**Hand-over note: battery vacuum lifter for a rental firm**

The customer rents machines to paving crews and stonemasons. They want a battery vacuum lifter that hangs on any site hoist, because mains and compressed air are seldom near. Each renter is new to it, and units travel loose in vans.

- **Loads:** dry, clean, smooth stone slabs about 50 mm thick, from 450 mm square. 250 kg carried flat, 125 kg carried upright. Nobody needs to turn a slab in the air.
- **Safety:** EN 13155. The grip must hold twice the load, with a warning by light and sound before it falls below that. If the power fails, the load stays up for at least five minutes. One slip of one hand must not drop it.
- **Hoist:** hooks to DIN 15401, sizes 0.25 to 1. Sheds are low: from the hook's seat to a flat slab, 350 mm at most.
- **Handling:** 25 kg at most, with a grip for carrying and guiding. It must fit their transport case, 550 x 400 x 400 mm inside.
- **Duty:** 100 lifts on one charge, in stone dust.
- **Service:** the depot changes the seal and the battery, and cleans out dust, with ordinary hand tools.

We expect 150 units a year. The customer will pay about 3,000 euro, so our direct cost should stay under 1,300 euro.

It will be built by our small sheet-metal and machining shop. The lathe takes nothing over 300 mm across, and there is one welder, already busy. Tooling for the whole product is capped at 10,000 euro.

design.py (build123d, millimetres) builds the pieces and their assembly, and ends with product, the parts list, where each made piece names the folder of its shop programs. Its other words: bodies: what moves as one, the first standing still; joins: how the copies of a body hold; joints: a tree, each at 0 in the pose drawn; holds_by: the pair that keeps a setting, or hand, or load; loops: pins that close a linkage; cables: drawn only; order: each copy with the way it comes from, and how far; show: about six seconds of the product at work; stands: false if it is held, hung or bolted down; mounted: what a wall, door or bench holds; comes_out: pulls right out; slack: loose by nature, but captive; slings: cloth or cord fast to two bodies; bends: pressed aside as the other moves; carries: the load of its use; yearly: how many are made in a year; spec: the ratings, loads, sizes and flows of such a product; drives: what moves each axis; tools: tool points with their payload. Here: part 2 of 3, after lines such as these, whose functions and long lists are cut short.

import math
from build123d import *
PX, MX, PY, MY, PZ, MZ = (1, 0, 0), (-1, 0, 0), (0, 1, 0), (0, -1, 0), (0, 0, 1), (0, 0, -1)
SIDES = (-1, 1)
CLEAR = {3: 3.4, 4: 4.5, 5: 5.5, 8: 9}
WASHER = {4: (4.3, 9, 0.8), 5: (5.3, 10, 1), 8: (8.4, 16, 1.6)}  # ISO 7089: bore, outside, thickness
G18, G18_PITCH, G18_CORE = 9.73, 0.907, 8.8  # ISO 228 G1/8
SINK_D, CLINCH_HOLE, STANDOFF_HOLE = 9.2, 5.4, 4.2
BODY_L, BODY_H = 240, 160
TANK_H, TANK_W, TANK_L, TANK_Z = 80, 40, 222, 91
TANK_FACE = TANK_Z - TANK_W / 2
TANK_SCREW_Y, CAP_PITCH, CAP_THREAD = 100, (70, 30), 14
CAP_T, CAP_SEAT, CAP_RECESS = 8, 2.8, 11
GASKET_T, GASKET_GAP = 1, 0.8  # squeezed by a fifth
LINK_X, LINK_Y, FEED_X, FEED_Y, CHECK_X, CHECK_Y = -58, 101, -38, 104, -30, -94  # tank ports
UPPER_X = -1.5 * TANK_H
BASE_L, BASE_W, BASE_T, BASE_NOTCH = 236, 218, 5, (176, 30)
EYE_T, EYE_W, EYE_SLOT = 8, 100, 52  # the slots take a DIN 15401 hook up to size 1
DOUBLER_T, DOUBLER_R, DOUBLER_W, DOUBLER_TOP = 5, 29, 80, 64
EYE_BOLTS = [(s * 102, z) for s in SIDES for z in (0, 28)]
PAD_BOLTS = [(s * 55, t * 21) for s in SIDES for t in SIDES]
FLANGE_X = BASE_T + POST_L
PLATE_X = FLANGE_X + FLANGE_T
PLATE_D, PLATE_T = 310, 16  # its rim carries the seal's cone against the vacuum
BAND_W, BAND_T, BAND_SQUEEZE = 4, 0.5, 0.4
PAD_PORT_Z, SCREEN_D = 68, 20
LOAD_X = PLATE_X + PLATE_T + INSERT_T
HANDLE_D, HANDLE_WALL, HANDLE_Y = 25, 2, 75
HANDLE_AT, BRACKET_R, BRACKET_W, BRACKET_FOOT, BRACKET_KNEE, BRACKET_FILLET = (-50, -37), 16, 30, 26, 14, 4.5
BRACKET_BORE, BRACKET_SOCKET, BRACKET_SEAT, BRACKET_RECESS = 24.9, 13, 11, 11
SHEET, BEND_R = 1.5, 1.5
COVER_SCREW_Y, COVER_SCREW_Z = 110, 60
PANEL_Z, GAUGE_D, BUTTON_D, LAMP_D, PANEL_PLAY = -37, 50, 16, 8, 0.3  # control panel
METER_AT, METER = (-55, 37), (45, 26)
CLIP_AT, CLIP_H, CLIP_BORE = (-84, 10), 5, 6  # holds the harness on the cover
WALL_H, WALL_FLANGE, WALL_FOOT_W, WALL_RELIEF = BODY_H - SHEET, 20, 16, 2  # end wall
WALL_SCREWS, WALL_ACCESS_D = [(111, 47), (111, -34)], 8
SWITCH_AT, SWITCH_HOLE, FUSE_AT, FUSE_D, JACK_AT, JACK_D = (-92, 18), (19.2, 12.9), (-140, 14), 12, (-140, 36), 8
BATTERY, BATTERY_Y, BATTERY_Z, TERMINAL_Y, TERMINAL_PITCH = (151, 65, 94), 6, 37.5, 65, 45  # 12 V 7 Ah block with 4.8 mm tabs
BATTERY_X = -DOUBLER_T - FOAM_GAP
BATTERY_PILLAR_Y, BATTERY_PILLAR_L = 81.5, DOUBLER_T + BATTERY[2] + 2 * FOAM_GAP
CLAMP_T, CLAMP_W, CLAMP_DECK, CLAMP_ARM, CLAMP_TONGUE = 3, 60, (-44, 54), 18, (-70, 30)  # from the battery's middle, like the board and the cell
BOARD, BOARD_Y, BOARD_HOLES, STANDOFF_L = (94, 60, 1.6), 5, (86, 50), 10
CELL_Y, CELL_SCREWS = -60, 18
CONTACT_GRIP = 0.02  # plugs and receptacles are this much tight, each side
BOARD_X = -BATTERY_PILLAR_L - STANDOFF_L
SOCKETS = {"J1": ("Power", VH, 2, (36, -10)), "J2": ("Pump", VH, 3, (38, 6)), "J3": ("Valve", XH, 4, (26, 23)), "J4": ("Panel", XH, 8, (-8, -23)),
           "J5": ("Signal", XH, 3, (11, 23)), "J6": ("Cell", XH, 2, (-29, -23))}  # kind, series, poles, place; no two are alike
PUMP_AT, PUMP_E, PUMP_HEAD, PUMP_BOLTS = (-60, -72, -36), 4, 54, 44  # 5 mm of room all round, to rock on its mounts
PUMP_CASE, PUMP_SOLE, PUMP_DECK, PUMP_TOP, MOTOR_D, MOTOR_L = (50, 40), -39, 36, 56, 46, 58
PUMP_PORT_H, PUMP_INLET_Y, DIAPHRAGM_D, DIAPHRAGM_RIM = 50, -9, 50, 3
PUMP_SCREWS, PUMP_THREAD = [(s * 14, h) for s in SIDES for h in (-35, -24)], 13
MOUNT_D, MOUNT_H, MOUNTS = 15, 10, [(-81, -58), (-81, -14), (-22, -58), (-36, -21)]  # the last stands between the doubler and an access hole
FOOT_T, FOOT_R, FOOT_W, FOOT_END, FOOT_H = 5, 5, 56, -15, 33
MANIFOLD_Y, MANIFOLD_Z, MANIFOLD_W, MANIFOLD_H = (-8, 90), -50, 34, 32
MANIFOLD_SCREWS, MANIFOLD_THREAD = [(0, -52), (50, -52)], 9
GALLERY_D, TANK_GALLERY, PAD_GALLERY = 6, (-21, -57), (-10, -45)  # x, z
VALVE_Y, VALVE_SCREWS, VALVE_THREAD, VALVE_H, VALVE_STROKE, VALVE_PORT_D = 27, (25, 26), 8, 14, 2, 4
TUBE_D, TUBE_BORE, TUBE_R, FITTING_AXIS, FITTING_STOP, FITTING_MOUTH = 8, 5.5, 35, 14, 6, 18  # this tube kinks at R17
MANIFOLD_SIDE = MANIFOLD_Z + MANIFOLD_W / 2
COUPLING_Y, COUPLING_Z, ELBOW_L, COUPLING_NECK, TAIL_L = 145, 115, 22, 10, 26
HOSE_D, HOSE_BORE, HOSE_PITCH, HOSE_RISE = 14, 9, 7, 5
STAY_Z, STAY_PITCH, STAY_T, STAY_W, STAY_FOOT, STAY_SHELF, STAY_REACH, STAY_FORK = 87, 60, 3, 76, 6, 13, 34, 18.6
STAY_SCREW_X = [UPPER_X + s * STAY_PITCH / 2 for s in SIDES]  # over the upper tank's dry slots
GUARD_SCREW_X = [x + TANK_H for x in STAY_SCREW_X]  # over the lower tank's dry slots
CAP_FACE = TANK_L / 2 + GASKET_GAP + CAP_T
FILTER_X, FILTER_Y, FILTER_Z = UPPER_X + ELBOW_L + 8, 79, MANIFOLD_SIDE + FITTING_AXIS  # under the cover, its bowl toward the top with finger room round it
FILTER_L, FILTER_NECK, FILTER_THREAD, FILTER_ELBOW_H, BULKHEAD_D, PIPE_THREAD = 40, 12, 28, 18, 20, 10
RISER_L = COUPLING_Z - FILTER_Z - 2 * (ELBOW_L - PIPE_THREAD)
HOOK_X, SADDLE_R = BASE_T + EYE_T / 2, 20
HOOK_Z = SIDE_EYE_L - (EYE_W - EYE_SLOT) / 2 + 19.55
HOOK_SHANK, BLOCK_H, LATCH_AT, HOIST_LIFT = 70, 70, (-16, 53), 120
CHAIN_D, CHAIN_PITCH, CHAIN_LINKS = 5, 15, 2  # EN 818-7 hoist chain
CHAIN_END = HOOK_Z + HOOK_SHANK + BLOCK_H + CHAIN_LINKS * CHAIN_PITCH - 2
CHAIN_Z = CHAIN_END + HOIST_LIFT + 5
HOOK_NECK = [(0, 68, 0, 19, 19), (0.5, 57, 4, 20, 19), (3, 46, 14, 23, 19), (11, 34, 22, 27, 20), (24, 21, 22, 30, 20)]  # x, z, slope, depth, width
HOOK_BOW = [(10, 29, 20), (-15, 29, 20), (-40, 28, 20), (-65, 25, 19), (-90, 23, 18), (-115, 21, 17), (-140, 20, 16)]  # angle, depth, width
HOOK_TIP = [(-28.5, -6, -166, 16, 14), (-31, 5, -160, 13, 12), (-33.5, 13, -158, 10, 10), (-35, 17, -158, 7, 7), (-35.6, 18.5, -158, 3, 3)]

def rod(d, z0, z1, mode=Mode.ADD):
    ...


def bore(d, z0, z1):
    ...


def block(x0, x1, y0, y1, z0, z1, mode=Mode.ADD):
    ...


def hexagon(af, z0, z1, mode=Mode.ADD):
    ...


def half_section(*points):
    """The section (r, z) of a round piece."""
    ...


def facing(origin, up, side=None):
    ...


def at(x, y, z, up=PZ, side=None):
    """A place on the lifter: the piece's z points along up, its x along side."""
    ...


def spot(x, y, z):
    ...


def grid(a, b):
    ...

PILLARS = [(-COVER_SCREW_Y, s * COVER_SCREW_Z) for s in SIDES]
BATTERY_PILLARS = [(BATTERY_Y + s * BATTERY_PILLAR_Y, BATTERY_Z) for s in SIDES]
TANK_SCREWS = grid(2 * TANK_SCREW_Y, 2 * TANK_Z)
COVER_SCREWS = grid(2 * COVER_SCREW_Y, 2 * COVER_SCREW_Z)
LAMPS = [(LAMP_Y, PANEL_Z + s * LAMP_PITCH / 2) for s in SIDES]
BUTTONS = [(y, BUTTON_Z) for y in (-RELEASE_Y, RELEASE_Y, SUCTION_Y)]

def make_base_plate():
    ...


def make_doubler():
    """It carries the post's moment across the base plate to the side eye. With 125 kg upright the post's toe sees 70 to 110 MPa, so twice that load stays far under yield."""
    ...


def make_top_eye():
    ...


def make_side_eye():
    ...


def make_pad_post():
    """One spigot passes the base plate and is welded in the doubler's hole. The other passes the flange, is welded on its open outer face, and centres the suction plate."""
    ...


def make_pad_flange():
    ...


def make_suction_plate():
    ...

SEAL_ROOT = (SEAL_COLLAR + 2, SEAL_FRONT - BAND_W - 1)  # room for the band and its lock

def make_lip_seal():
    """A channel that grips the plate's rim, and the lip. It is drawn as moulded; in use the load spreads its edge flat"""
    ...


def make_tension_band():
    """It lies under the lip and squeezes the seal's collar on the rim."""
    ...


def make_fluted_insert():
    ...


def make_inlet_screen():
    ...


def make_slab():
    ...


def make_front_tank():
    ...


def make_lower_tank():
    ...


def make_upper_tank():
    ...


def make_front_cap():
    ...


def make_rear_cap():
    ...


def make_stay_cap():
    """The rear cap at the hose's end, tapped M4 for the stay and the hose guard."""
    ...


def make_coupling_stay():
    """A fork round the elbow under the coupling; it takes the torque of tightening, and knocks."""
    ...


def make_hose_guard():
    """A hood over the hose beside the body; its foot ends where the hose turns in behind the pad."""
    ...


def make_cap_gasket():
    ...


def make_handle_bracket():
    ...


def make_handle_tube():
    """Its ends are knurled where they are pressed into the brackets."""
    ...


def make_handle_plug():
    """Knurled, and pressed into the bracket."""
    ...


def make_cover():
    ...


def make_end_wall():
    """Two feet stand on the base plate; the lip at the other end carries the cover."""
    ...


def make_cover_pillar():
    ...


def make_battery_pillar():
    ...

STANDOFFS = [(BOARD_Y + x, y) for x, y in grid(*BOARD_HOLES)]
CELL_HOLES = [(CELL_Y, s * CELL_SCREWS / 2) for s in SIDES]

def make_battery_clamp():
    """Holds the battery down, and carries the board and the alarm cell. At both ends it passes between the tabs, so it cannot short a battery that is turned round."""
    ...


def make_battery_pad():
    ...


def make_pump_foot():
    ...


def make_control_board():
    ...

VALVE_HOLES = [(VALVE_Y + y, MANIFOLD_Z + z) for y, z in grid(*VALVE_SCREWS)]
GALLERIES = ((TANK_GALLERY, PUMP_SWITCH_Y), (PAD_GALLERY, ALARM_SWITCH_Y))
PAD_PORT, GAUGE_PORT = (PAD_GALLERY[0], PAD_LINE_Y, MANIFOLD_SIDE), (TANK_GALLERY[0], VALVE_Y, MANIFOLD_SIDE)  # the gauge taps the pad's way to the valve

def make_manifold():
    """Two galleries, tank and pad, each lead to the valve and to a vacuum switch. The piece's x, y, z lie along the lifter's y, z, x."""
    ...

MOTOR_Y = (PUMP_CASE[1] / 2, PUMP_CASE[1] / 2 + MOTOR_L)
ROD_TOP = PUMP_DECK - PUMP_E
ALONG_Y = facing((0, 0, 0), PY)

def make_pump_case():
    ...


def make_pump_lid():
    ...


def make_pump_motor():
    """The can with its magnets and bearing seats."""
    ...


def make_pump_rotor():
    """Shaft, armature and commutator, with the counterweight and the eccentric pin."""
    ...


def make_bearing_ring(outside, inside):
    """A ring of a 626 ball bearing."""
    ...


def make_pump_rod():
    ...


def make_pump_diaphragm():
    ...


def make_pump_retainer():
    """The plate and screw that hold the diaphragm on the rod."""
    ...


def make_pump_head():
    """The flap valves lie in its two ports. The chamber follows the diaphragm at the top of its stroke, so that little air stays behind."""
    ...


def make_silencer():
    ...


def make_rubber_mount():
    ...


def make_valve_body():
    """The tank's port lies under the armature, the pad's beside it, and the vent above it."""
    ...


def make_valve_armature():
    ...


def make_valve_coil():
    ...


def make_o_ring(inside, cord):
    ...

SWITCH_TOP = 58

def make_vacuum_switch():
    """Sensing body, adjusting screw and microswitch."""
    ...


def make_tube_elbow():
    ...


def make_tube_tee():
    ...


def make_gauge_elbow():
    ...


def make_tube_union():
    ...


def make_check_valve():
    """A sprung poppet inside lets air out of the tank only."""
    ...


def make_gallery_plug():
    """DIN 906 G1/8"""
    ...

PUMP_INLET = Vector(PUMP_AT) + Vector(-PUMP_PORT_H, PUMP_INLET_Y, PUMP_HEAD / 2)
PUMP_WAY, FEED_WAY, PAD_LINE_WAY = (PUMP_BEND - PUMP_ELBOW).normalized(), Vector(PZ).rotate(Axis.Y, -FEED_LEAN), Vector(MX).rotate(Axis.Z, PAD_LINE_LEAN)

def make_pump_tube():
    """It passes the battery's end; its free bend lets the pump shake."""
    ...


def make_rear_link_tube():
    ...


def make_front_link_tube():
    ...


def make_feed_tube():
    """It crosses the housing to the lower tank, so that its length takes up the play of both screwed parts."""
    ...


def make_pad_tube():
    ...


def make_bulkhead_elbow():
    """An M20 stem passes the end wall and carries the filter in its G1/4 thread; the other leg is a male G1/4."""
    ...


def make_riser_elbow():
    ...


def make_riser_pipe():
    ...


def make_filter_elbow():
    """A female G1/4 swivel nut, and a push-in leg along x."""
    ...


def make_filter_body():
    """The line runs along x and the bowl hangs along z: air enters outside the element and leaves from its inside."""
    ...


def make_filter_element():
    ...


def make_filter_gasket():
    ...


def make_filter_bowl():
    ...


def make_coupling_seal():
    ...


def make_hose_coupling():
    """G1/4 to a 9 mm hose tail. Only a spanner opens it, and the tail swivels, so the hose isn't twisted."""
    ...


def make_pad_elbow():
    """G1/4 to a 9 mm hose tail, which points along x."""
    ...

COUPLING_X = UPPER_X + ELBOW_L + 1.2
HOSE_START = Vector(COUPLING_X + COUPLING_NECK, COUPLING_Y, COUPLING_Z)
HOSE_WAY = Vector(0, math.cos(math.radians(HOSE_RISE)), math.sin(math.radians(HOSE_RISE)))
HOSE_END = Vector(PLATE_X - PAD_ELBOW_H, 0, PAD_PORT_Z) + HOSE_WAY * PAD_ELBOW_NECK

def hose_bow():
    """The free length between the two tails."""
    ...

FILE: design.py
def make_pad_hose():
    bow = hose_bow()
    with BuildPart() as hose:
        with BuildSketch(Plane(origin=HOSE_START, z_dir=PX)):
            Circle(HOSE_D / 2)
            Circle(HOSE_BORE / 2, mode=Mode.SUBTRACT)
        sweep(path=Wire([Edge.make_line(HOSE_START, bow @ 0), bow, Edge.make_line(bow @ 1, HOSE_END)]))
    return hose.part


def make_hose_spiral():
    """The steel wire that keeps the hose open under vacuum."""
    bow, points = hose_bow(), []
    steps = 8 * round(bow.length / HOSE_PITCH)
    for k in range(1, steps):
        way = bow % (k / steps)
        across = way.cross(Vector(PZ)).normalized()
        points.append(bow @ (k / steps) + across.rotate(Axis((0, 0, 0), way), 45 * k) * (HOSE_BORE / 2 - 0.5))
    with BuildPart() as wire:
        path = Edge.make_spline(points)
        with BuildSketch(Plane(origin=path @ 0, z_dir=path % 0)):
            Circle(0.5)
        sweep(path=path)
    return wire.part


def make_hose_clip():
    with BuildPart() as clip:
        rod(HOSE_D + 2, 0, 8)
        block(0, HOSE_D / 2 + 3.5, -3, 3, 0, 8)
        block(0, HOSE_D / 2 + 2.5, -2, 2, 0, 8, Mode.SUBTRACT)
        Hole(HOSE_D / 2 - BAND_SQUEEZE)
    return clip.part


# ---------------------------------------------------------------- bought: electrics and panel parts
def make_battery():
    with BuildPart() as battery:
        with BuildSketch():
            RectangleRounded(*BATTERY[:2], 3)
        extrude(amount=BATTERY[2])
        with Locations(*[(TERMINAL_Y, s * TERMINAL_PITCH / 2, BATTERY[2] + 3) for s in SIDES]):
            Box(4.8, 0.8, 6)
    return battery.part


def make_tab_receptacle():
    with BuildPart() as receptacle:
        block(-3.5, 3.5, -2, 2, 0, 15)
        block(-2.4, 2.4, CONTACT_GRIP - 0.4, 0.4 - CONTACT_GRIP, 0, 7, Mode.SUBTRACT)
    return receptacle.part


def make_socket(series, poles):
    """A shrouded header; the slots at its first and last pin key the plug, and keep out a plug of fewer poles."""
    pitch, beyond, depth, height, _ = series
    half = (pitch * (poles - 1) + beyond) / 2
    with BuildPart() as socket:
        block(-half, half, -depth / 2, depth / 2, 0, height)
        block(0.8 - half, half - 0.8, 0.8 - depth / 2, depth / 2 - 0.8, 2, height, Mode.SUBTRACT)
        with GridLocations(pitch * (poles - 1), 0, 2, 1):
            block(-0.5, 0.5, 0, depth / 2, 2, height, Mode.SUBTRACT)
    return socket.part


def make_plug(series, poles):
    pitch, beyond, depth, height, mated = series
    half = (pitch * (poles - 1) + beyond) / 2
    with BuildPart() as plug:
        block(0.8 - half, half - 0.8, 0.8 - depth / 2 - CONTACT_GRIP, depth / 2 - 0.8 + CONTACT_GRIP, 2, height)
        block(-half, half, -depth / 2, depth / 2, height, mated)
        with GridLocations(pitch * (poles - 1), 0, 2, 1):
            block(-0.4, 0.4, 0, depth / 2, 2, height)
    return plug.part


def make_cell_holder():
    with BuildPart() as holder:
        block(-15, 15, -27, 27, 0, 18)
        block(-13.25, 13.25, -24.25, 24.25, 4.5, 18, Mode.SUBTRACT)
        with GridLocations(0, CELL_SCREWS, 1, 2):
            Hole(CLEAR[3] / 2)
            bore(7, 2, 5)
    return holder.part


def make_alarm_cell():
    with BuildPart() as cell:
        block(-13.25, 13.25, -24.25, 24.25, 0, 17.5)
        fillet(cell.edges().filter_by(Axis.Y), 2)
    return cell.part


def panel_part(thread, length, bezel, height):
    """A round part that a nut holds in the panel; its face is at z = 0."""
    rod(bezel, 0, height)
    rod(thread, -length, 0)
    with GridLocations(thread / 2.5, 0, 2, 1):
        block(-0.4, 0.4, -1.4, 1.4, -length - 5, -length)


def snap_barbs(half, width):
    """Two sprung arms that catch behind the panel."""
    for s in SIDES:
        with BuildSketch(Plane.XZ) as barb:
            Polygon((s * half, -SHEET - 0.05), (s * (half + 0.6), -SHEET - 0.05), (s * half, -6), align=None)
        extrude(barb.sketch, amount=width / 2, both=True)
        block(s * (half - 2), s * (half - 1), -width, width, -9, -0.5, Mode.SUBTRACT)


def make_push_button():
    with BuildPart() as button:
        panel_part(BUTTON_D, 22, 20, 3.5)
        bore(14, 1, 3.5)  # the raised rim guards against a knock
        rod(13, 1, 2.5)
    return button.part


def make_lamp():
    with BuildPart() as lamp:
        panel_part(LAMP_D, 16, 10, 1.5)
        with Locations((0, 0, 1.5)):
            Sphere(3.5)
    return lamp.part


def make_fuse_holder():
    with BuildPart() as holder:
        panel_part(FUSE_D, 24, 15, 3)
        rod(11, 3, 9)
        block(-0.5, 0.5, -6, 6, 7.5, 9, Mode.SUBTRACT)
    return holder.part


def make_charge_socket():
    with BuildPart() as socket:
        rod(10, 0, 2)
        rod(JACK_D, -8, 0)
        rod(6.5, -13, -8)
        bore(5.6, -7, 2)
        rod(2, -7, 0)
    return socket.part


def make_main_switch():
    with BuildPart() as switch:
        block(-10.5, 10.5, -7.5, 7.5, 0, 2)
        block(-9.5, 9.5, -6.35, 6.35, -11, 0)
        snap_barbs(9.5, 8)
        with GridLocations(7, 0, 2, 1):
            block(-0.4, 0.4, -2.4, 2.4, -17, -11)
        with BuildSketch(Plane.XZ):
            Polygon((-8, 2), (8, 2), (8, 5), (0, 3), (-8, 3), align=None)
        extrude(amount=5, both=True)
    return switch.part


def make_battery_meter():
    with BuildPart() as meter:
        block(-METER[0] / 2, METER[0] / 2, -METER[1] / 2, METER[1] / 2, -16, 0)
        snap_barbs(METER[0] / 2, 12)
        block(-24, 24, -14.5, 14.5, 0, 2)
        block(-19, 19, -9, 9, 1.5, 2, Mode.SUBTRACT)
    return meter.part


GAUGE_SWEEP, GAUGE_READS, GAUGE_DEPTH = 270, 0.68, 24  # the dial spans 0 to -100 kPa


def make_gauge_case():
    with BuildPart() as case:
        rod(GAUGE_D + 6, 0, 5)
        chamfer(case.edges().sort_by(Axis.Z)[-1], 1.5)
        rod(GAUGE_D, -GAUGE_DEPTH, 0)
        bore(46, -2, 5)
        bore(2.1, -8, 0)
        with PolarLocations(19, 11, -45, GAUGE_SWEEP, endpoint=True):
            block(-2.5, 2.5, -0.4, 0.4, -2.3, -2, Mode.SUBTRACT)
        rod(11, -GAUGE_DEPTH - 10, -GAUGE_DEPTH)
        bore(4, -GAUGE_DEPTH - 10, -GAUGE_DEPTH)
    return case.part


def make_gauge_needle():
    with BuildPart() as needle:
        with BuildSketch():
            Polygon((-7, -1.2), (19, -0.3), (19, 0.3), (-7, 1.2), align=None)
            Circle(2.5)
        extrude(amount=0.8)
        rod(2, -8, 0)
    return needle.part


def make_gauge_window():
    with BuildPart() as window:
        rod(46, 3, 4.5)
    return window.part


def make_panel_nut(d, af, height):
    with BuildPart() as nut:
        hexagon(af, 0, height)
        Hole(d / 2)
    return nut.part


def make_cable_clip():
    with BuildPart() as clip:
        block(-7, 7, -7, 7, 0, 1.5)
        with Locations(facing((0, 0, CLIP_H), PX)):
            rod(CLIP_BORE + 2.5, -3, 3)
            bore(CLIP_BORE, -3, 3)
    return clip.part


def make_gauge_ring():
    with BuildPart() as ring:
        rod(GAUGE_D + 6, 0, 6)
        with PolarLocations(GAUGE_D / 2 + 4, 6):
            Hole(2)
        Hole(GAUGE_D / 2)
    return ring.part


# ---------------------------------------------------------------- bought: the hoist's hook block
def make_hook():
    bow = [((SADDLE_R + depth / 2) * math.cos(math.radians(a)), (SADDLE_R + depth / 2) * math.sin(math.radians(a)), a, depth, width) for a, depth, width in HOOK_BOW]
    with BuildPart() as hook:
        for x, z, slope, depth, width in HOOK_NECK + bow + HOOK_TIP:
            c, s = math.cos(math.radians(slope)), math.sin(math.radians(slope))
            with BuildSketch(Plane(origin=(x, 0, z), x_dir=(c, 0, s), z_dir=(-s, 0, c))):
                Ellipse(depth / 2 + 0.01, width / 2)
        loft()
        with BuildSketch(Plane.XZ):  # the lug for the latch
            with Locations(LATCH_AT):
                Circle(5)
            Polygon((LATCH_AT[0] - 3, LATCH_AT[1] + 4), (LATCH_AT[0], LATCH_AT[1] - 5), (-3, LATCH_AT[1] - 10), (-3, 67), align=None)
        extrude(amount=4, both=True)
        with Locations(facing((LATCH_AT[0], 0, LATCH_AT[1]), PY)):
            bore(4, -5, 5)
        rod(15, HOOK_SHANK - 5, HOOK_SHANK + 18)
        rod(26, HOOK_SHANK + 18, HOOK_SHANK + 26)  # bears on the thrust bearing
    return hook.part


def make_hook_latch():
    with BuildPart() as latch:
        with BuildSketch(Plane.XZ):
            Circle(6.5)
            Polygon((-6.5, 0), (-6.5, -44), (-5, -44), (-4, -33), (-1.5, -31), (2, -5), align=None)
        extrude(amount=5.5, both=True)
        block(-5.3, 8, -4.3, 4.3, -45, 8, Mode.SUBTRACT)
        with Locations(ALONG_Y):
            bore(4.1, -6, 6)
    return latch.part


def make_latch_rivet():
    with BuildPart() as rivet:
        rod(7, -13.4, 2.4)
        fillet(rivet.edges().filter_by(GeomType.CIRCLE), 2.3)
        bore(8, -11, 0)
        rod(4, -11, 0)
    return rivet.part


def chain(count):
    """Links that stand on z = 0, drawn as one"""
    length = CHAIN_PITCH + 2 * CHAIN_D + 1
    with BuildPart() as link:
        with BuildSketch(Plane.XZ):
            SlotOverall(length, 3.4 * CHAIN_D, rotation=90)
            SlotOverall(CHAIN_PITCH - 1, 1.3 * CHAIN_D, rotation=90, mode=Mode.SUBTRACT)
        extrude(amount=CHAIN_D / 2, both=True)
        fillet(link.edges().filter_by(Axis.Y, reverse=True), 0.4 * CHAIN_D)
    with BuildPart() as links:
        with Locations(*[Location((0, 0, k * CHAIN_PITCH + length / 2), (0, 0, 90 * (k + 1))) for k in range(count)]):
            add(link.part)
    return links.part


def make_hook_block():
    with BuildPart() as housing:
        revolve(half_section((7.55, 0), (24, 0), (24, 10), (23, 11), (23.8, 12), (23.8, 17), (27, 38), (27, 40), (26, 41.5), (26.3, 50), (27.5, 51), (27.5, 53), (23, 61),
                             (10, 61), (10, 66), (0, 66), (0, 27), (14, 27), (14, 18), (7.55, 18)))
        fillet(housing.edges().group_by(Axis.Z)[0].sort_by(SortBy.LENGTH)[-1], 4)
        with Locations(*[facing((s * 14, 0, 28), MY) for s in SIDES]):  # its two screws
            bore(12, 17, 30)
            rod(9, 16, 20)
            hexagon(4, 17.5, 20, Mode.SUBTRACT)
        with Locations((0, 0, BLOCK_H - 13)):
            add(chain(CHAIN_LINKS))
    return housing.part


def make_block_buffer():
    with BuildPart() as buffer:
        revolve(half_section((10, 61), (22, 61), (19, BLOCK_H - 2), (10, BLOCK_H)))
    return buffer.part


def make_load_chain():
    return chain(CHAIN_LINKS)


# ---------------------------------------------------------------- standard parts
def make_cap_screw(d, length):
    """ISO 4762"""
    head, key = {3: (5.5, 2.5), 4: (7, 3), 5: (8.5, 4)}[d]
    with BuildPart() as screw:
        rod(head, 0, d)
        rod(d, -length, 0)
        ends = screw.edges().filter_by(GeomType.CIRCLE).sort_by(Axis.Z)
        chamfer([ends[0], ends[-1]], d / 10)
        hexagon(key, 0.45 * d, d, Mode.SUBTRACT)
    return screw.part


def make_button_screw(d, length):
    """ISO 7380"""
    with BuildPart() as screw:
        rod(1.9 * d, 0, 0.55 * d)
        fillet(screw.edges().sort_by(Axis.Z)[-1], 0.45 * d)
        rod(d, -length, 0)
        hexagon(0.625 * d, 0.2 * d, d, Mode.SUBTRACT)
    return screw.part


def make_sunk_screw(d, length):
    """ISO 10642"""
    with BuildPart() as screw:
        revolve(half_section((0, 0), (1.12 * d, 0), (d / 2, -0.62 * d), (d / 2, -length), (0, -length)))
        hexagon(0.625 * d, -0.44 * d, 0, Mode.SUBTRACT)
    return screw.part


def chamfered_hexagon(af, height):
    hexagon(af, 0, height)
    revolve(half_section((0, 0), (af / 2, 0), (0.58 * af, 0.8), (0.58 * af, height - 0.8), (af / 2, height), (0, height)), mode=Mode.INTERSECT)


def make_hex_bolt(length):
    """ISO 4017 M8"""
    with BuildPart() as bolt:
        chamfered_hexagon(13, 5.3)
        rod(8, -length, 0)
        chamfer(bolt.edges().sort_by(Axis.Z)[0], 0.6)
    return bolt.part


def make_lock_nut():
    """ISO 7040 M8"""
    with BuildPart() as nut:
        chamfered_hexagon(13, 6.8)
        revolve(half_section((0, 6.8), (6.1, 6.8), (5.2, 9.2), (0, 9.2)))
        Hole(8 / 2)
    return nut.part


def make_washer(d):
    inside, outside, t = WASHER[d]
    with BuildPart() as washer:
        rod(outside, 0, t)
        Hole(inside / 2)
    return washer.part


def make_clinch_nut():
    with BuildPart() as nut:
        rod(7.9, 0, 2)
        rod(CLINCH_HOLE, -0.9, 0)
        Hole(4 / 2)
    return nut.part


def make_standoff():
    with BuildPart() as standoff:
        rod(STANDOFF_HOLE, 0, STANDOFF_L)
        Hole(3 / 2)
    return standoff.part


if __name__ == "__main__":
    lifter, pump, hook = at(0, 0, 0), at(*PUMP_AT, MX, PZ), at(HOOK_X, 0, HOOK_Z)
    valve, gauge = at(-MANIFOLD_H, VALVE_Y, TANK_GALLERY[1], MX), at(-BODY_H, 0, PANEL_Z, MX)
    line_filter = at(FILTER_X, FILTER_Y, FILTER_Z, MX)
    tanks = [(-TANK_H / 2, -TANK_Z), (-TANK_H / 2, TANK_Z), (UPPER_X, TANK_Z)]
    cap_y, handle_x, handle_z = TANK_L / 2 + GASKET_GAP, HANDLE_AT[0] - TANK_H, HANDLE_AT[1] - TANK_Z
    clamp_x, wall_y, cover_x = -BATTERY_PILLAR_L, BODY_L / 2, SHEET - BODY_H
    board_top = at(BOARD_X - BOARD[2], BATTERY_Y + BOARD_Y, BATTERY_Z, MX)
    sockets, plugs = ({kind: board_top * Location(place) * make(series, poles) for kind, series, poles, place in SOCKETS.values()} for make in (make_socket, make_plug))
    handle_seat = -TANK_H - BRACKET_SEAT
    m4x12, m3x6, washer5, washer8 = make_cap_screw(4, 12), make_button_screw(3, 6), make_washer(5), make_washer(8)
    cap_screw, gasket, elbow, union, clip = make_cap_screw(5, 16), make_cap_gasket(), make_tube_elbow(), make_tube_union(), make_hose_clip()
    bearings = [pump * facing((0, y, z), PY) for y, z in ((MOTOR_Y[0], 0), (MOTOR_Y[1] - 8.5, 0), (-3, -PUMP_E))]

    assembly = Compound(children=[
        at(0, 0, 0, PX) * make_base_plate(),  # Base plate-1
        at(-DOUBLER_T, 0, 0, PX) * make_doubler(),  # Doubler-1
        at(0, 0, -EYE_T / 2, PZ, MX) * make_top_eye(),  # Top eye-1
        at(BASE_T, 0, 0, PX) * make_pad_post(),  # Pad post-1
        at(FLANGE_X, 0, 0, PX) * make_pad_flange(),  # Pad flange-1
        at(BASE_T, 0, 0, PX) * make_side_eye(),  # Side eye-1
        *[at(0, y, z, MX) * make_hex_bolt(25) for y, z in EYE_BOLTS],  # Eye bolt
        *[at(BASE_T + EYE_T, y, z, PX) * washer8 for y, z in EYE_BOLTS],  # Eye washer
        *[at(BASE_T + EYE_T + WASHER[8][2], y, z, PX) * make_lock_nut() for y, z in EYE_BOLTS],  # Eye nut
        at(PLATE_X, 0, 0, PX) * make_suction_plate(),  # Suction plate-1
        at(PLATE_X, 0, 0, PX) * make_lip_seal(),  # Lip seal-1
        at(PLATE_X + SEAL_ROOT[1] + 0.3, 0, 0, PX) * make_tension_band(),  # Tension band-1
        at(PLATE_X + PLATE_T, 0, 0, PX) * make_fluted_insert(),  # Fluted insert-1
        at(PLATE_X + PLATE_T, 0, PAD_PORT_Z, PX) * make_inlet_screen(),  # Inlet screen-1
        *[at(FLANGE_X, y, z, MX) * washer8 for y, z in PAD_BOLTS],  # Pad washer
        *[at(FLANGE_X - WASHER[8][2], y, z, MX) * make_hex_bolt(16) for y, z in PAD_BOLTS],  # Pad bolt
        at(tanks[0][0], 0, tanks[0][1]) * make_front_tank(),  # Front tank-1
        at(tanks[1][0], 0, tanks[1][1]) * make_lower_tank(),  # Lower tank-1
        at(tanks[2][0], 0, tanks[2][1]) * make_upper_tank(),  # Upper tank-1
        *[at(x, s * (TANK_L + GASKET_GAP - GASKET_T) / 2, z, (0, s, 0)) * gasket for x, z in tanks for s in SIDES],  # Cap gasket
        *[at(-TANK_H / 2, s * cap_y, -TANK_Z, (0, s, 0)) * make_front_cap() for s in SIDES],  # Front cap
        at(-TANK_H, -cap_y, TANK_Z, MY) * make_rear_cap(),  # Rear cap-1
        at(-TANK_H, cap_y, TANK_Z, PY) * make_stay_cap(),  # Stay cap-1
        at(UPPER_X, CAP_FACE, STAY_Z, PY) * make_coupling_stay(),  # Coupling stay-1
        *[at(x, CAP_FACE + STAY_T, STAY_Z, PY) * make_cap_screw(4, 10) for x in STAY_SCREW_X],  # Stay screw
        *[at(x + u, s * (cap_y + CAP_SEAT), z + v, (0, s, 0)) * cap_screw for x, z in tanks for s in SIDES for u, v in grid(*CAP_PITCH)],  # Cap screw
        *[at(BASE_T, y, z, PX) * washer5 for y, z in TANK_SCREWS],  # Tank washer
        *[at(BASE_T + WASHER[5][2], y, z, PX) * make_cap_screw(5, 16) for y, z in TANK_SCREWS],  # Tank screw
        *[at(-TANK_H, s * HANDLE_Y, -TANK_Z, MY) * make_handle_bracket() for s in SIDES],  # Handle bracket
        at(handle_x, 0, handle_z, PY) * make_handle_tube(),  # Handle tube-1
        *[at(handle_x, s * (HANDLE_Y + BRACKET_W / 2), handle_z, (0, s, 0)) * make_handle_plug() for s in SIDES],  # Handle plug
        *[at(handle_seat, s * HANDLE_Y, -TANK_Z, MX) * washer5 for s in SIDES],  # Handle washer
        *[at(handle_seat - WASHER[5][2], s * HANDLE_Y, -TANK_Z, MX) * make_cap_screw(5, 20) for s in SIDES],  # Handle screw
        at(-BODY_H, 0, 0, PX) * make_cover(),  # Cover-1
        *[at(-BODY_H, y, z, MX) * make_button_screw(4, 10) for y, z in COVER_SCREWS],  # Cover screw
        *[at(0, y, z, MX, PZ) * make_cover_pillar() for y, z in PILLARS],  # Cover pillar
        *[at(0, y, z, MX, PZ) * make_battery_pillar() for y, z in BATTERY_PILLARS],  # Battery pillar
        *[at(BASE_T - SINK_D / 2 + 1.12 * 4, y, z, PX) * make_sunk_screw(4, 12) for y, z in PILLARS + BATTERY_PILLARS],  # Pillar screw
        at(0, wall_y, 0, MY) * make_end_wall(),  # End wall-1
        *[at(-SHEET, y, z, MX) * make_cap_screw(4, 6) for y, z in WALL_SCREWS],  # Wall screw
        *[at(SHEET - WALL_H, COVER_SCREW_Y, s * COVER_SCREW_Z, PX) * make_clinch_nut() for s in SIDES],  # Clinch nut
        at(0, 0, 0, PX) * make_manifold(),  # Manifold-1
        *[at(BASE_T, y, z, PX) * m4x12 for y, z in MANIFOLD_SCREWS],  # Manifold screw
        valve * make_valve_body(),  # Valve body-1
        valve * make_valve_armature(),  # Valve armature-1
        valve * make_valve_coil(),  # Valve coil-1
        *[at(-MANIFOLD_H - 0.575, VALVE_Y, z, MX) * make_o_ring(5, 1.5) for _, z in (TANK_GALLERY, PAD_GALLERY)],  # Valve O-ring
        *[at(-MANIFOLD_H - VALVE_H, y, z, MX) * make_cap_screw(3, 20) for y, z in VALVE_HOLES],  # Valve screw
        *[at(-MANIFOLD_H, y, z, MX, PZ) * make_vacuum_switch() for (_, z), y in GALLERIES],  # Vacuum switch
        at(TANK_GALLERY[0], MANIFOLD_Y[1], TANK_GALLERY[1], PY, tuple(FEED_WAY)) * elbow,  # Tube elbow-1
        at(*PAD_PORT, PZ, tuple(PAD_LINE_WAY)) * elbow,  # Tube elbow-2
        at(UPPER_X, LINK_Y, TANK_FACE, MZ, PX) * elbow,  # Tube elbow-3
        at(*PUMP_INLET, PZ, tuple(PUMP_WAY)) * elbow,  # Tube elbow-4
        at(*GAUGE_PORT, PZ, MX) * make_gauge_elbow(),  # Gauge elbow-1
        at(PAD_GALLERY[0], MANIFOLD_Y[1], PAD_GALLERY[1], PY) * make_gallery_plug(),  # Gallery plug-1
        at(LINK_X, LINK_Y, TANK_FACE, MZ, MX) * make_tube_tee(),  # Tube tee-1
        at(CHECK_X, CHECK_Y, TANK_FACE, MZ) * make_check_valve(),  # Check valve-1
        at(LINK_X, LINK_Y, -TANK_FACE) * union,  # Tube union-1
        at(FEED_X, FEED_Y, TANK_FACE, MZ) * union,  # Tube union-2
        lifter * make_pump_tube(),  # Pump tube-1
        lifter * make_rear_link_tube(),  # Rear link tube-1
        lifter * make_front_link_tube(),  # Front link tube-1
        lifter * make_feed_tube(),  # Feed tube-1
        lifter * make_pad_tube(),  # Pad tube-1
        *[at(0, y, z, MX) * make_rubber_mount() for y, z in MOUNTS],  # Rubber mount
        at(-MOUNT_H, 0, PUMP_AT[2], MX) * make_pump_foot(),  # Pump foot-1
        *[at(-MOUNT_H - FOOT_T, y, z, MX) * make_cap_screw(4, 10) for y, z in MOUNTS],  # Mount screw
        *[pump * facing((x, -PUMP_CASE[1] / 2 - FOOT_T, z), MY) * make_cap_screw(4, 16) for x, z in PUMP_SCREWS],  # Pump screw
        pump * make_pump_case(),  # Pump case-1
        pump * make_pump_lid(),  # Pump lid-1
        pump * make_pump_motor(),  # Pump motor-1
        pump * make_pump_rotor(),  # Pump rotor-1
        *[place * make_bearing_ring(10.2, 6) for place in bearings],  # Pump bearing inner ring
        *[place * make_bearing_ring(19, 10.3) for place in bearings],  # Pump bearing outer ring
        pump * make_pump_rod(),  # Pump rod-1
        pump * make_pump_diaphragm(),  # Pump diaphragm-1
        pump * make_pump_retainer(),  # Pump retainer-1
        pump * make_pump_head(),  # Pump head-1
        *[pump * Location((x, y, PUMP_DECK + 10)) * make_cap_screw(4, 16) for x, y in grid(PUMP_BOLTS, PUMP_BOLTS)],  # Pump head screw
        pump * facing((0, PUMP_HEAD / 2, PUMP_PORT_H), PY) * make_silencer(),  # Silencer-1
        at(-DOUBLER_T, 0, BATTERY_Z, MX) * make_battery_pad(),  # Battery pad-1
        at(clamp_x, 0, BATTERY_Z, PX) * make_battery_pad(),  # Battery pad-2
        at(BATTERY_X, BATTERY_Y, BATTERY_Z, MX) * make_battery(),  # Battery-1
        *[at(BATTERY_X - BATTERY[2], BATTERY_Y + TERMINAL_Y, BATTERY_Z + s * TERMINAL_PITCH / 2, MX) * make_tab_receptacle() for s in SIDES],  # Tab receptacle
        at(clamp_x, BATTERY_Y, BATTERY_Z, MX) * make_battery_clamp(),  # Battery clamp-1
        *[at(clamp_x - CLAMP_T, y, z, MX) * m4x12 for y, z in BATTERY_PILLARS],  # Clamp screw
        *[at(clamp_x, BATTERY_Y + y, BATTERY_Z + z, MX) * make_standoff() for y, z in STANDOFFS],  # Standoff
        at(BOARD_X, BATTERY_Y + BOARD_Y, BATTERY_Z, MX) * make_control_board(),  # Control board-1
        *[at(BOARD_X - BOARD[2], BATTERY_Y + y, BATTERY_Z + z, MX) * m3x6 for y, z in STANDOFFS],  # Board screw
        sockets["Power"],  # Power socket-1
        plugs["Power"],  # Power plug-1
        sockets["Pump"],  # Pump socket-1
        plugs["Pump"],  # Pump plug-1
        sockets["Valve"],  # Valve socket-1
        plugs["Valve"],  # Valve plug-1
        sockets["Panel"],  # Panel socket-1
        plugs["Panel"],  # Panel plug-1
        sockets["Signal"],  # Signal socket-1
        plugs["Signal"],  # Signal plug-1
        sockets["Cell"],  # Cell socket-1
        plugs["Cell"],  # Cell plug-1
        at(clamp_x - CLAMP_T, BATTERY_Y + CELL_Y, BATTERY_Z, MX) * make_cell_holder(),  # Cell holder-1
        *[at(clamp_x - CLAMP_T - 2, BATTERY_Y + y, BATTERY_Z + z, MX) * make_button_screw(3, 5) for y, z in CELL_HOLES],  # Holder screw
        at(clamp_x - CLAMP_T - 4.5, BATTERY_Y + CELL_Y, BATTERY_Z, MX) * make_alarm_cell(),  # Alarm cell-1
        gauge * make_gauge_case(),  # Gauge case-1
        gauge * Rotation(0, 0, GAUGE_READS * GAUGE_SWEEP - 45) * make_gauge_needle(),  # Gauge needle-1
        gauge * make_gauge_window(),  # Gauge window-1
        at(cover_x, 0, PANEL_Z, PX) * make_gauge_ring(),  # Gauge ring-1

        *[at(-BODY_H, y, z, MX) * make_push_button() for y, z in BUTTONS[:2]],  # Release button
        at(-BODY_H, *BUTTONS[2], MX) * make_push_button(),  # Suction button-1
        *[at(cover_x, y, z, PX) * make_panel_nut(BUTTON_D, 19, 3) for y, z in BUTTONS],  # Button nut
        at(-BODY_H, *LAMPS[0], MX) * make_lamp(),  # Green lamp-1
        at(-BODY_H, *LAMPS[1], MX) * make_lamp(),  # Red lamp-1
        *[at(cover_x, y, z, PX) * make_panel_nut(LAMP_D, 11, 3) for y, z in LAMPS],  # Lamp nut
        at(-BODY_H, *METER_AT, MX) * make_battery_meter(),  # Battery meter-1
        at(cover_x, *CLIP_AT, PX) * make_cable_clip(),  # Cable clip-1
        at(SWITCH_AT[0], wall_y, SWITCH_AT[1], PY) * make_main_switch(),  # Main switch-1
        at(FUSE_AT[0], wall_y, FUSE_AT[1], PY) * make_fuse_holder(),  # Fuse holder-1
        at(FUSE_AT[0], wall_y - SHEET, FUSE_AT[1], MY) * make_panel_nut(FUSE_D, 15, 3),  # Fuse nut-1
        at(JACK_AT[0], wall_y, JACK_AT[1], PY) * make_charge_socket(),  # Charge socket-1
        at(JACK_AT[0], wall_y - SHEET, JACK_AT[1], MY) * make_panel_nut(JACK_D, 11, 3),  # Socket nut-1
        at(FILTER_X, COUPLING_Y, FILTER_Z, PY, MX) * make_bulkhead_elbow(),  # Bulkhead elbow-1
        at(FILTER_X, wall_y - SHEET, FILTER_Z, MY) * make_panel_nut(BULKHEAD_D, 24, 4),  # Bulkhead nut-1
        line_filter * make_filter_body(),  # Filter body-1
        line_filter * make_filter_element(),  # Filter element-1
        line_filter * make_filter_gasket(),  # Filter gasket-1
        line_filter * make_filter_bowl(),  # Filter bowl-1
        at(FILTER_X, FILTER_Y - FILTER_L / 2, FILTER_Z, MY) * make_filter_elbow(),  # Filter elbow-1
        *[at(UPPER_X, COUPLING_Y, z, up) * make_riser_elbow() for z, up in ((FILTER_Z, MZ), (COUPLING_Z, PZ))],  # Riser elbow
        at(UPPER_X, COUPLING_Y, (FILTER_Z + COUPLING_Z - RISER_L) / 2) * make_riser_pipe(),  # Riser pipe-1
        at(UPPER_X + ELBOW_L, COUPLING_Y, COUPLING_Z, PX) * make_coupling_seal(),  # Coupling seal-1
        at(COUPLING_X, COUPLING_Y, COUPLING_Z, PX, PZ) * make_hose_coupling(),  # Hose coupling-1
        at(-TANK_H / 2, CAP_FACE, STAY_Z, PY) * make_hose_guard(),  # Hose guard-1
        *[at(x, CAP_FACE + STAY_T, STAY_Z, PY) * make_cap_screw(4, 10) for x in GUARD_SCREW_X],  # Guard screw
        lifter * make_pad_hose(),  # Pad hose-1
        lifter * make_hose_spiral(),  # Hose spiral-1
        at(*(HOSE_START + Vector(1, 0, 0)), PX, MY) * clip,  # Hose clip-1
        at(*(HOSE_END + HOSE_WAY), tuple(HOSE_WAY), PX) * clip,  # Hose clip-2
        at(PLATE_X, 0, PAD_PORT_Z, MX, tuple(HOSE_WAY)) * make_pad_elbow(),  # Pad elbow-1
        hook * make_hook(),  # Hook-1
        hook * Location((LATCH_AT[0], 0, LATCH_AT[1])) * make_hook_latch(),  # Hook latch-1
        hook * facing((LATCH_AT[0], -5.5, LATCH_AT[1]), MY) * make_latch_rivet(),  # Latch rivet-1
        hook * Location((0, 0, HOOK_SHANK)) * make_hook_block(),  # Hook block-1
        hook * Location((0, 0, HOOK_SHANK)) * make_block_buffer(),  # Block buffer-1
        at(HOOK_X, 0, CHAIN_Z) * make_load_chain(),  # Load chain-1
        Location((LOAD_X, 0, 0)) * make_slab(),  # Slab-1
    ])


# ---------------------------------------------------------------- product
def made(folder, material, finish, **more):
    return {"folder": folder, "material": material, "finish": finish, **more}


def bought(name, material, finish, grams, *threads, **more):
    return {"bought": name, "material": material, "finish": finish, "grams": grams, **({"threads": list(threads)} if threads else {}), **more}


def thread(male, d, pitch, start, end):
    start, end = ([0, 0, p] if isinstance(p, (int, float)) else list(p) for p in (start, end))
    return {"male": male, "d": d, "pitch": pitch, "from": start, "to": end}


def copies(name, count, first=1):
    return [f"{name}-{k}" for k in range(first, first + count)]


def put(names, way, travel=40, **more):
    return {"put": [names] if isinstance(names, str) else list(names), "from": list(way), "travel": travel, **more}


def group(name, first, *steps):
    return {"group": name, "steps": [{"put": [first] if isinstance(first, str) else list(first)}, *steps]}


def close_tanks(caps, tanks):
    """Gaskets, caps and screws at both ends of these tanks."""
    steps = []
    for end, way in enumerate((MY, PY)):
        steps += [put(f"Cap gasket-{2 * k + end + 1}", way) for k in tanks] + [put(caps[end], way)]
        steps += [put([name for k in tanks for name in copies("Cap screw", 4, 8 * k + 4 * end + 1)], way)]
    return steps


BLUE, GREY, ALU, STEEL, NICKEL, BLACK = "#1b2a52 paint", "#c6c6ca paint", "aluminium", "zinc steel", "nickel", "black plastic"
S235, S355, DC01, FREE_CUTTING, NBR, BRASS = "mild steel S235", "structural steel S355", "steel DC01", "free-cutting steel 11SMnPb30", "rubber NBR", "brass"
AL6061, AL6063, AL5052 = "aluminium 6061-T6", "aluminium 6063-T6", "aluminium 5052-H32"
PUMP = "diaphragm vacuum pump 12 V 50 W, 25 L/min, -85 kPa, with DC motor"
VALVE = "3/2 latching solenoid valve for vacuum 12 V 4 W, two separate windings, DN4, flange type"
GAUGE, FILTER, HOOK = "panel vacuum gauge 50 mm, 0 to -100 kPa", "vacuum line filter G1/4, 40 um", "chain hoist hook block 500 kg with sprung latch"
HOSE, TUBE = "suction hose 9 x 14 with steel spiral", "polyurethane tube 8 x 1.25"
PATCH = "with nylon patch DIN 267-28"  # on the screw as bought: it locks without preload, harms no plastic, and can be undone for service
STEM = thread(True, G18, G18_PITCH, 0, -5)
PUMP_FIXED = ["Pump case-1", "Pump lid-1", "Pump motor-1", "Pump diaphragm-1", "Pump head-1", *copies("Pump head screw", 4), *copies("Pump bearing outer ring", 2)]
PUMP_ROTOR = ["Pump rotor-1", *copies("Pump bearing inner ring", 3)]
PUMP_ROD = ["Pump rod-1", "Pump retainer-1", "Pump bearing outer ring-3"]
HOIST = ["Hook block-1", "Block buffer-1"]
HOOK_PARTS = ["Hook-1", "Latch rivet-1"]
SOCKET_COPIES = [f"{kind} socket-1" for kind, *_ in SOCKETS.values()]
PLUG_COPIES = [name.replace("socket", "plug") for name in SOCKET_COPIES]
DIAPHRAGM_AT = spot(PUMP_AT[0] - ROD_TOP - 1, *PUMP_AT[1:])
LATCH_PIVOT = spot(HOOK_X + LATCH_AT[0], 0, HOOK_Z + LATCH_AT[1])
MOVING = PUMP_ROTOR + PUMP_ROD + HOIST + HOOK_PARTS + ["Valve armature-1", "Gauge needle-1", "Slab-1", "Load chain-1", "Hook latch-1", "Pump diaphragm-1"]

ORDER = [
    group("frame", "Base plate-1", put("Pad post-1", PX), put("Doubler-1", MX), put("Top eye-1", MX), put("Pad flange-1", PX)),
    {"put": ["@frame"]},
    put(copies("Pillar screw", 4), PX), put(copies("Cover pillar", 2) + copies("Battery pillar", 2), MX),
    put("Side eye-1", PZ, 150), put(copies("Eye bolt", 4), MX), put(copies("Eye washer", 4), PX), put(copies("Eye nut", 4), PX),
    group("handle", "Handle tube-1", put("Handle bracket-1", MY), put("Handle bracket-2", PY), put("Handle plug-1", MY), put("Handle plug-2", PY)),
    group("front tank", "Front tank-1", *close_tanks(copies("Front cap", 2), [0]), put("Tube union-1", PZ),
          put("@handle", MX), put(copies("Handle washer", 2), MX, 60), put(copies("Handle screw", 2), MX, 60)),
    group("upper tank", "Upper tank-1", put("Tube elbow-3", MZ)),
    group("rear tanks", "Lower tank-1", put(["Tube union-2", "Check valve-1"], MZ), put("Tube tee-1", MZ), put("Rear link tube-1", MX), put("@upper tank", MX),
          *close_tanks(["Rear cap-1", "Stay cap-1"], [1, 2]), put("Coupling stay-1", PY), put(copies("Stay screw", 2), PY)),
    group("valve block", "Manifold-1", put(copies("Valve O-ring", 2), MX), put(["Valve body-1", "Valve armature-1", "Valve coil-1"], MX),
          put(copies("Valve screw", 4), MX), put(copies("Vacuum switch", 2), MX), put("Gallery plug-1", PY), put("Tube elbow-1", PY), put("Gauge elbow-1", PZ),
          put("Feed tube-1", tuple(FEED_WAY))),
    put("@valve block", MX, 300), put(copies("Manifold screw", 2), PX, 20),
    put("@front tank", MX, 300), put("Front link tube-1", PZ), put("@rear tanks", PZ, 80), put(copies("Tank washer", 4), PX), put(copies("Tank screw", 4), PX),
    group("pad", "Suction plate-1", put("Lip seal-1", PX), put("Tension band-1", PX), put("Inlet screen-1", PX), put("Fluted insert-1", PX), put("Pad elbow-1", MX)),
    put("@pad", PX), put(copies("Pad washer", 4), MX, 200), put(copies("Pad bolt", 4), MX, 200),
    {"put": ["Tube elbow-2"], "path": [[0, 0, 10], [-200, 0, 0]]},
    put(copies("Rubber mount", 4), MX, 200), put("Pump foot-1", MX, 300), put(copies("Mount screw", 4), MX, 200),
    group("pump", PUMP_FIXED + PUMP_ROTOR + PUMP_ROD, put("Silencer-1", PY), put("Tube elbow-4", PZ)),
    put("@pump", MX, 300), put(copies("Pump screw", 4), MY),
    group("riser", "Riser pipe-1", put("Riser elbow-1", MZ), put("Riser elbow-2", PZ), put("Bulkhead elbow-1", PX)),
    group("end wall", "End wall-1", put(copies("Clinch nut", 2), PX, 10), put("@riser", PY), put("Bulkhead nut-1", MY), put("Filter body-1", MY), put("Filter elbow-1", MY),
          put(["Fuse holder-1", "Charge socket-1", "Main switch-1"], PY), put(["Fuse nut-1", "Socket nut-1"], MY)),
    put("@end wall", PY, 120), put(copies("Wall screw", 2), MX, 200),
    *[{"put": [name], "in_place": "threaded"} for name in ("Pump tube-1", "Pad tube-1")],  # bent and pushed into their fittings, one end after the other
    put("Battery pad-1", MX, 300), put("Battery-1", MX, 300), put(copies("Tab receptacle", 2), MX, 80),
    group("board", "Control board-1", put(SOCKET_COPIES, MX)),
    group("clamp", "Battery clamp-1", put(copies("Standoff", 4), MX), put("Battery pad-2", PX), put("@board", MX), put(copies("Board screw", 4), MX),
          put("Cell holder-1", MX), put(copies("Holder screw", 2), MX), put("Alarm cell-1", MX)),
    put("@clamp", MX, 200), put(copies("Clamp screw", 2), MX, 80), put(PLUG_COPIES, MX, 60),
    put("Filter element-1", MX, 80), put("Filter gasket-1", MX, 80), put("Filter bowl-1", MX, 80),
    group("cover", "Cover-1", put(["Gauge case-1", "Gauge needle-1", "Gauge window-1"], MX), put(["Gauge ring-1", "Cable clip-1"], PX),
          put([*copies("Release button", 2), "Suction button-1", "Green lamp-1", "Red lamp-1", "Battery meter-1"], MX), put(copies("Button nut", 3) + copies("Lamp nut", 2), PX)),
    put("@cover", MX, 300), put(copies("Cover screw", 4), MX),
    put("Coupling seal-1", PX), put("Hose coupling-1", PX),
    put("Hose clip-1", PX), put("Hose clip-2", tuple(HOSE_WAY)), {"put": ["Pad hose-1", "Hose spiral-1"], "in_place": "threaded"},  # bent and pushed on its tails
    put("Hose guard-1", PZ, 80), put(copies("Guard screw", 2), PY),
    put(["Hook-1", *HOIST], PZ, 150, turn={"at": spot(HOOK_X, 0, HOOK_Z), "axis": MY, "angle": 135}),
    {"put": ["Hook latch-1"], "turn": {"at": LATCH_PIVOT, "axis": PY, "angle": -20}, "path": [[-13, 0, 0], [0, -150, 0]]}, put("Latch rivet-1", MY),
    put("Load chain-1", PZ), put("Slab-1", PX),
]


def cable(d, finish, way_out, *points, way_in):
    """A lead on the lifter through these points."""
    ways = [way_out, *[tuple((Vector(b) - Vector(a)).normalized()) for a, b in zip(points, points[2:])], way_in]
    return {"d": d, "finish": finish, "through": [["lifter", spot(*p), list(way)] for p, way in zip(points, ways)]}


def pin(socket, number):
    """Where a lead leaves its plug."""
    _, (pitch, *_, mated), poles, (x, y) = SOCKETS[socket]
    return BOARD_X - BOARD[2] - mated, BATTERY_Y + BOARD_Y + x + pitch * (number - (poles + 1) / 2), BATTERY_Z - y


def loom(d, socket, via, *branches, way_in=PX, step=1):
    """The leads of one plug, laid round each other along via; then each follows its branch to its terminal."""
    count, across, rings = len(branches), Vector(PZ), []
    path = [Vector(p) for p in (pin(socket, 1), *via, branches[0][0])]
    for before, point, after in zip(path, path[1:], path[2:]):
        way = (after - before).normalized()
        across = (across - way * across.dot(way)).normalized()
        spoke = across * d / 2 / math.sin(math.pi / count)
        rings.append([tuple(point + spoke.rotate(Axis((0, 0, 0), way), 360 * k / count)) for k in range(count)])
    return [cable(d, (RED, DARK, *[WHITE] * count)[k], MX, pin(socket, step * k + 1), *[ring[k] for ring in rings], *branch, way_in=way_in) for k, branch in enumerate(branches)]


def tabs(place, length, thread_d):
    """The two solder tabs behind a button or lamp."""
    return [(-BODY_H + length + 4, place[0] + s * thread_d / 2.5 / 2, place[1]) for s in SIDES]


RED, DARK, WHITE, POWER_D, SIGNAL_D = "#c0281e plastic", "black rubber", "white plastic", 2.7, 1.5  # AWG 16 and 22, the largest that VH and XH contacts take; the charging leads are 0.5 mm2
PLUS, MINUS = [(BATTERY_X - BATTERY[2] - 15, BATTERY_Y + TERMINAL_Y, BATTERY_Z + s * TERMINAL_PITCH / 2) for s in SIDES]
FUSE_OUT, FUSE_IN = [(FUSE_AT[0] - s * FUSE_D / 5, BODY_L / 2 - 29, FUSE_AT[1]) for s in SIDES]
SWITCH_IN, SWITCH_OUT = [(SWITCH_AT[0] + s * 3.5, BODY_L / 2 - 17, SWITCH_AT[1]) for s in SIDES]
JACK_PLUS, JACK_MINUS = [(JACK_AT[0], BODY_L / 2 - 13, JACK_AT[1] + s * 2) for s in SIDES]
LEFT, RIGHT, SUCK = (tabs(place, 22, BUTTON_D) for place in BUTTONS)
GREEN_TABS, RED_TABS = (tabs(place, 16, LAMP_D) for place in LAMPS)
METER_TABS = [(16 - BODY_H, METER_AT[0] + y, METER_AT[1]) for y in (10, 14)]
CLIP_X = SHEET + CLIP_H - BODY_H
TANK_TABS, PAD_TABS = ([(-MANIFOLD_H - SWITCH_TOP, y + s * 7, z) for s in SIDES] for (_, z), y in GALLERIES)
SERVICE_LOOP = [(-143, -14, 61), (-141, -64, 60), (-133, -95, 50), (-108, -103, 47), (-74, -103, 46), (-60, -103, 34), (-74, -103, 22), (-126, -106, 16), (-147, -103, 11),
                *[(CLIP_X, CLIP_AT[0] + y, CLIP_AT[1]) for y in (-8, 0, 6)]]  # lets the cover come off over the top eye, still plugged in
GAUGE_BACK = GAUGE_DEPTH + 10 - BODY_H
GAUGE_LOOP = [(-68, 21, -17), (-89, 8, -15), (-94, -15, -13), (-90, -36, -27), (-92, -33, -54), (-98, -9, -63), (-95, 10, -58), (-95, 17, -41), (-102, 6, -21),
              (-99, -22, -18), (-93, -34, -34), (-88, -23, -53), (-100, -7, -57), (-117, -1, -40)]  # two turns: the cover clears the top eye and is laid aside, still connected

CABLES = [
    {"d": 6, "finish": STEEL, "through": [["hoist", spot(HOOK_X, 0, CHAIN_Z), MZ], ["hook block", spot(HOOK_X, 0, CHAIN_END), MZ]]},  # the length of chain that the hoist takes in
    cable(POWER_D, RED, MX, PLUS, (-137, 74, 12), FUSE_IN, way_in=PY),
    cable(POWER_D, RED, MY, FUSE_OUT, (-129, 82, 16), (-112, 88, 17), (-99, 93, 17), SWITCH_IN, way_in=PY),
    cable(POWER_D, RED, MY, SWITCH_OUT, (-97, 89, 23), (-119, 83, 24), (-141, 72, 30), (-149, 54, 42), pin("J1", 1), way_in=PX),
    cable(POWER_D, DARK, MX, MINUS, (-140, 68, 59), (-147, 56, 52), pin("J1", 2), way_in=PX),
    cable(SIGNAL_D, RED, MY, FUSE_OUT, (-138, 84, 20), (-139, 94, 30), JACK_PLUS, way_in=PY),
    cable(SIGNAL_D, DARK, MY, JACK_MINUS, (-139, 93, 49), (-131, 77, 60), MINUS, way_in=PX),
    *loom(POWER_D, "J2", [(-149, 51, 21), (-147, 56, 2), (-140, 50, -13), (-112, 28, -15), (-84, 19, -25)],
          *[[(PUMP_AT[0] - 14, PUMP_AT[1] + MOTOR_Y[1], PUMP_AT[2] + z)] for z in (12, 8)], way_in=MY, step=2),  # the plug's middle pole is empty
    *loom(SIGNAL_D, "J3", [(-138, 44, 13), (-136, 55, 3), (-130, 53, -11), (-112, 40, -27), (-94, 29, -40)],
          *[[(-MANIFOLD_H - VALVE_H - 30, VALVE_Y + y, TANK_GALLERY[1] + 15)] for y in (-4.5, -1.5, 1.5, 4.5)]),
    *loom(SIGNAL_D, "J5", [(-136, 28, 9), (-131, 46, 9), (-126, 55, 2), (-119, 53, -13), (-108, 52, -38)], [(-102, 50, -54), TANK_TABS[0]], [(-103, 61, -53), TANK_TABS[1]],
          [(-106, 66, -47), (-102, 84, -46), PAD_TABS[1]]),
    cable(SIGNAL_D, DARK, MX, TANK_TABS[1], (-98, 69, -51), PAD_TABS[0], way_in=PX),
    *loom(SIGNAL_D, "J6", [(-136, -28, 66)], *[[(-BATTERY_PILLAR_L - CLAMP_T - 18, BATTERY_Y + CELL_Y + 14, BATTERY_Z + z)] for z in (26, 23)]),
    *loom(SIGNAL_D, "J4", SERVICE_LOOP,
          [(-146, -66, 13), (-138, -53, 26), METER_TABS[0]], [(-145, -64, 11), (-137, -47, 24), METER_TABS[1]],
          [(-146, -66, 2), (-130, -58, -20), (-129, -52, -40), GREEN_TABS[1]],
          [(-147, -66, 4), (-133, -56, -12), RED_TABS[0]], [(-148, -65, 5), (-132, -54, -11), RED_TABS[1]],
          [(-145, -67, 0), (-128, -62, -26), (-126, -36, -59), (-126, 26, -62), (-125, 48, -57), SUCK[1]],
          [(-145, -68, 2), (-130, -71, -18), (-124, -78, -42), LEFT[1]],
          [(-144, -69, 1), (-131, -66, -28), (-130, -40, -63), (-130, 30, -65), (-124, 66, -64), (-124, 84, -58), RIGHT[1]], way_in=MX),
    cable(SIGNAL_D, RED, PX, METER_TABS[0], (-138, -50, 22), (-135, -60, 0), (-131, -59, -38), GREEN_TABS[0], way_in=MX),
    cable(SIGNAL_D, DARK, PX, METER_TABS[1], (-137, -44, 20), (-130, -57, 0), (-125, -58, -26), (-123, -34, -56), (-123, 24, -59), (-124, 42, -54), SUCK[0], way_in=MX),
    cable(SIGNAL_D, RED, PX, GREEN_TABS[0], (-127, -66, -54), (-125, -83, -58), LEFT[0], way_in=MX),  # the release winding's plus passes both buttons
    cable(SIGNAL_D, WHITE, PX, LEFT[1], (-125, -70, -60), (-124, -40, -65), (-123, 30, -65), (-121, 62, -60), (-124, 77, -54), RIGHT[0], way_in=MX),
    cable(4, "#2f7fd0 plastic", MX, (GAUGE_PORT[0] - FITTING_MOUTH, VALVE_Y, MANIFOLD_SIDE + FITTING_AXIS), *GAUGE_LOOP,
          (GAUGE_BACK, 0, PANEL_Z), way_in=MX),  # no lead but the gauge's air tube, with its own service loop
]

product = {
    "name": "Battery vacuum lifter",
    "yearly": 150,
    "pieces": {
        "Base plate": made("base_plate", S355, BLUE),
        "Doubler": made("doubler", S355, BLUE),
        "Top eye": made("top_eye", S355, BLUE),
        "Pad post": made("pad_post", S355, BLUE),
        "Pad flange": made("pad_flange", S355, BLUE),
        "Side eye": made("side_eye", S355, BLUE),
        "Suction plate": made("suction_plate", AL6061, "#303032 paint"),
        "Lip seal": made("lip_seal", NBR, "black rubber"),
        "Fluted insert": made("fluted_insert", NBR, "black rubber"),
        "Front tank": made("front_tank", AL6063, ALU),
        "Lower tank": made("lower_tank", AL6063, ALU),
        "Upper tank": made("upper_tank", AL6063, ALU),
        "Front cap": made("front_cap", AL6061, ALU),
        "Rear cap": made("rear_cap", AL6061, ALU),
        "Stay cap": made("stay_cap", AL6061, ALU),
        "Coupling stay": made("coupling_stay", DC01, STEEL),
        "Hose guard": made("hose_guard", DC01, STEEL),
        "Cap gasket": made("cap_gasket", NBR, "black rubber"),
        "Handle bracket": made("handle_bracket", "acetal (POM)", BLACK),
        "Handle tube": made("handle_tube", AL6063, ALU),
        "Handle plug": made("handle_plug", "acetal (POM)", "#b8b8b6 plastic"),
        "Cover": made("cover", DC01, GREY),
        "End wall": made("end_wall", DC01, GREY),
        "Cover pillar": made("cover_pillar", FREE_CUTTING, STEEL),
        "Battery pillar": made("battery_pillar", FREE_CUTTING, STEEL),
        "Battery clamp": made("battery_clamp", DC01, STEEL),
        "Battery pad": made("battery_pad", "foam", "black foam"),
        "Pump foot": made("pump_foot", S235, STEEL),
        "Manifold": made("manifold", AL6061, ALU),
        "Control board": made("control_board", "FR4", "green"),
        "Slab": bought("load: artificial stone slab 460 x 460 x 50", "stone", "#c0c2ca paint", 25000, prop=True),  # the work, no part of the lifter
        "Tension band": bought("tension band 4 x 0.5 with flat lock, for 315 mm", "stainless steel 304", "stainless steel", 20),
        "Inlet screen": bought("strainer disc 20 mm, 60 mesh", "stainless steel 304", "stainless steel", 1),
        "Pump case": bought(PUMP, "aluminium A380", ALU, 220, *[thread(False, 4, 0.7, (x, y, PUMP_DECK), (x, y, PUMP_DECK - 6)) for x, y in grid(PUMP_BOLTS, PUMP_BOLTS)],
                            *[thread(False, 4, 0.7, (x, -PUMP_CASE[1] / 2, z), (x, PUMP_THREAD - PUMP_CASE[1] / 2, z)) for x, z in PUMP_SCREWS]),
        "Pump lid": bought(PUMP, "PA6", BLACK, 5),
        "Pump motor": bought(PUMP, "steel", "blackened steel", 340),
        "Pump rotor": bought(PUMP, "steel", "copper", 290),
        "Pump bearing inner ring": bought(PUMP, "bearing steel 100Cr6", "steel", 2.5),
        "Pump bearing outer ring": bought(PUMP, "bearing steel 100Cr6", "steel", 6),
        "Pump rod": bought(PUMP, "aluminium A380", ALU, 11),
        "Pump diaphragm": bought(PUMP, "fabric", "black rubber", 5),  # rubber-coated fabric
        "Pump retainer": bought(PUMP, "stainless steel 304", "stainless steel", 9),
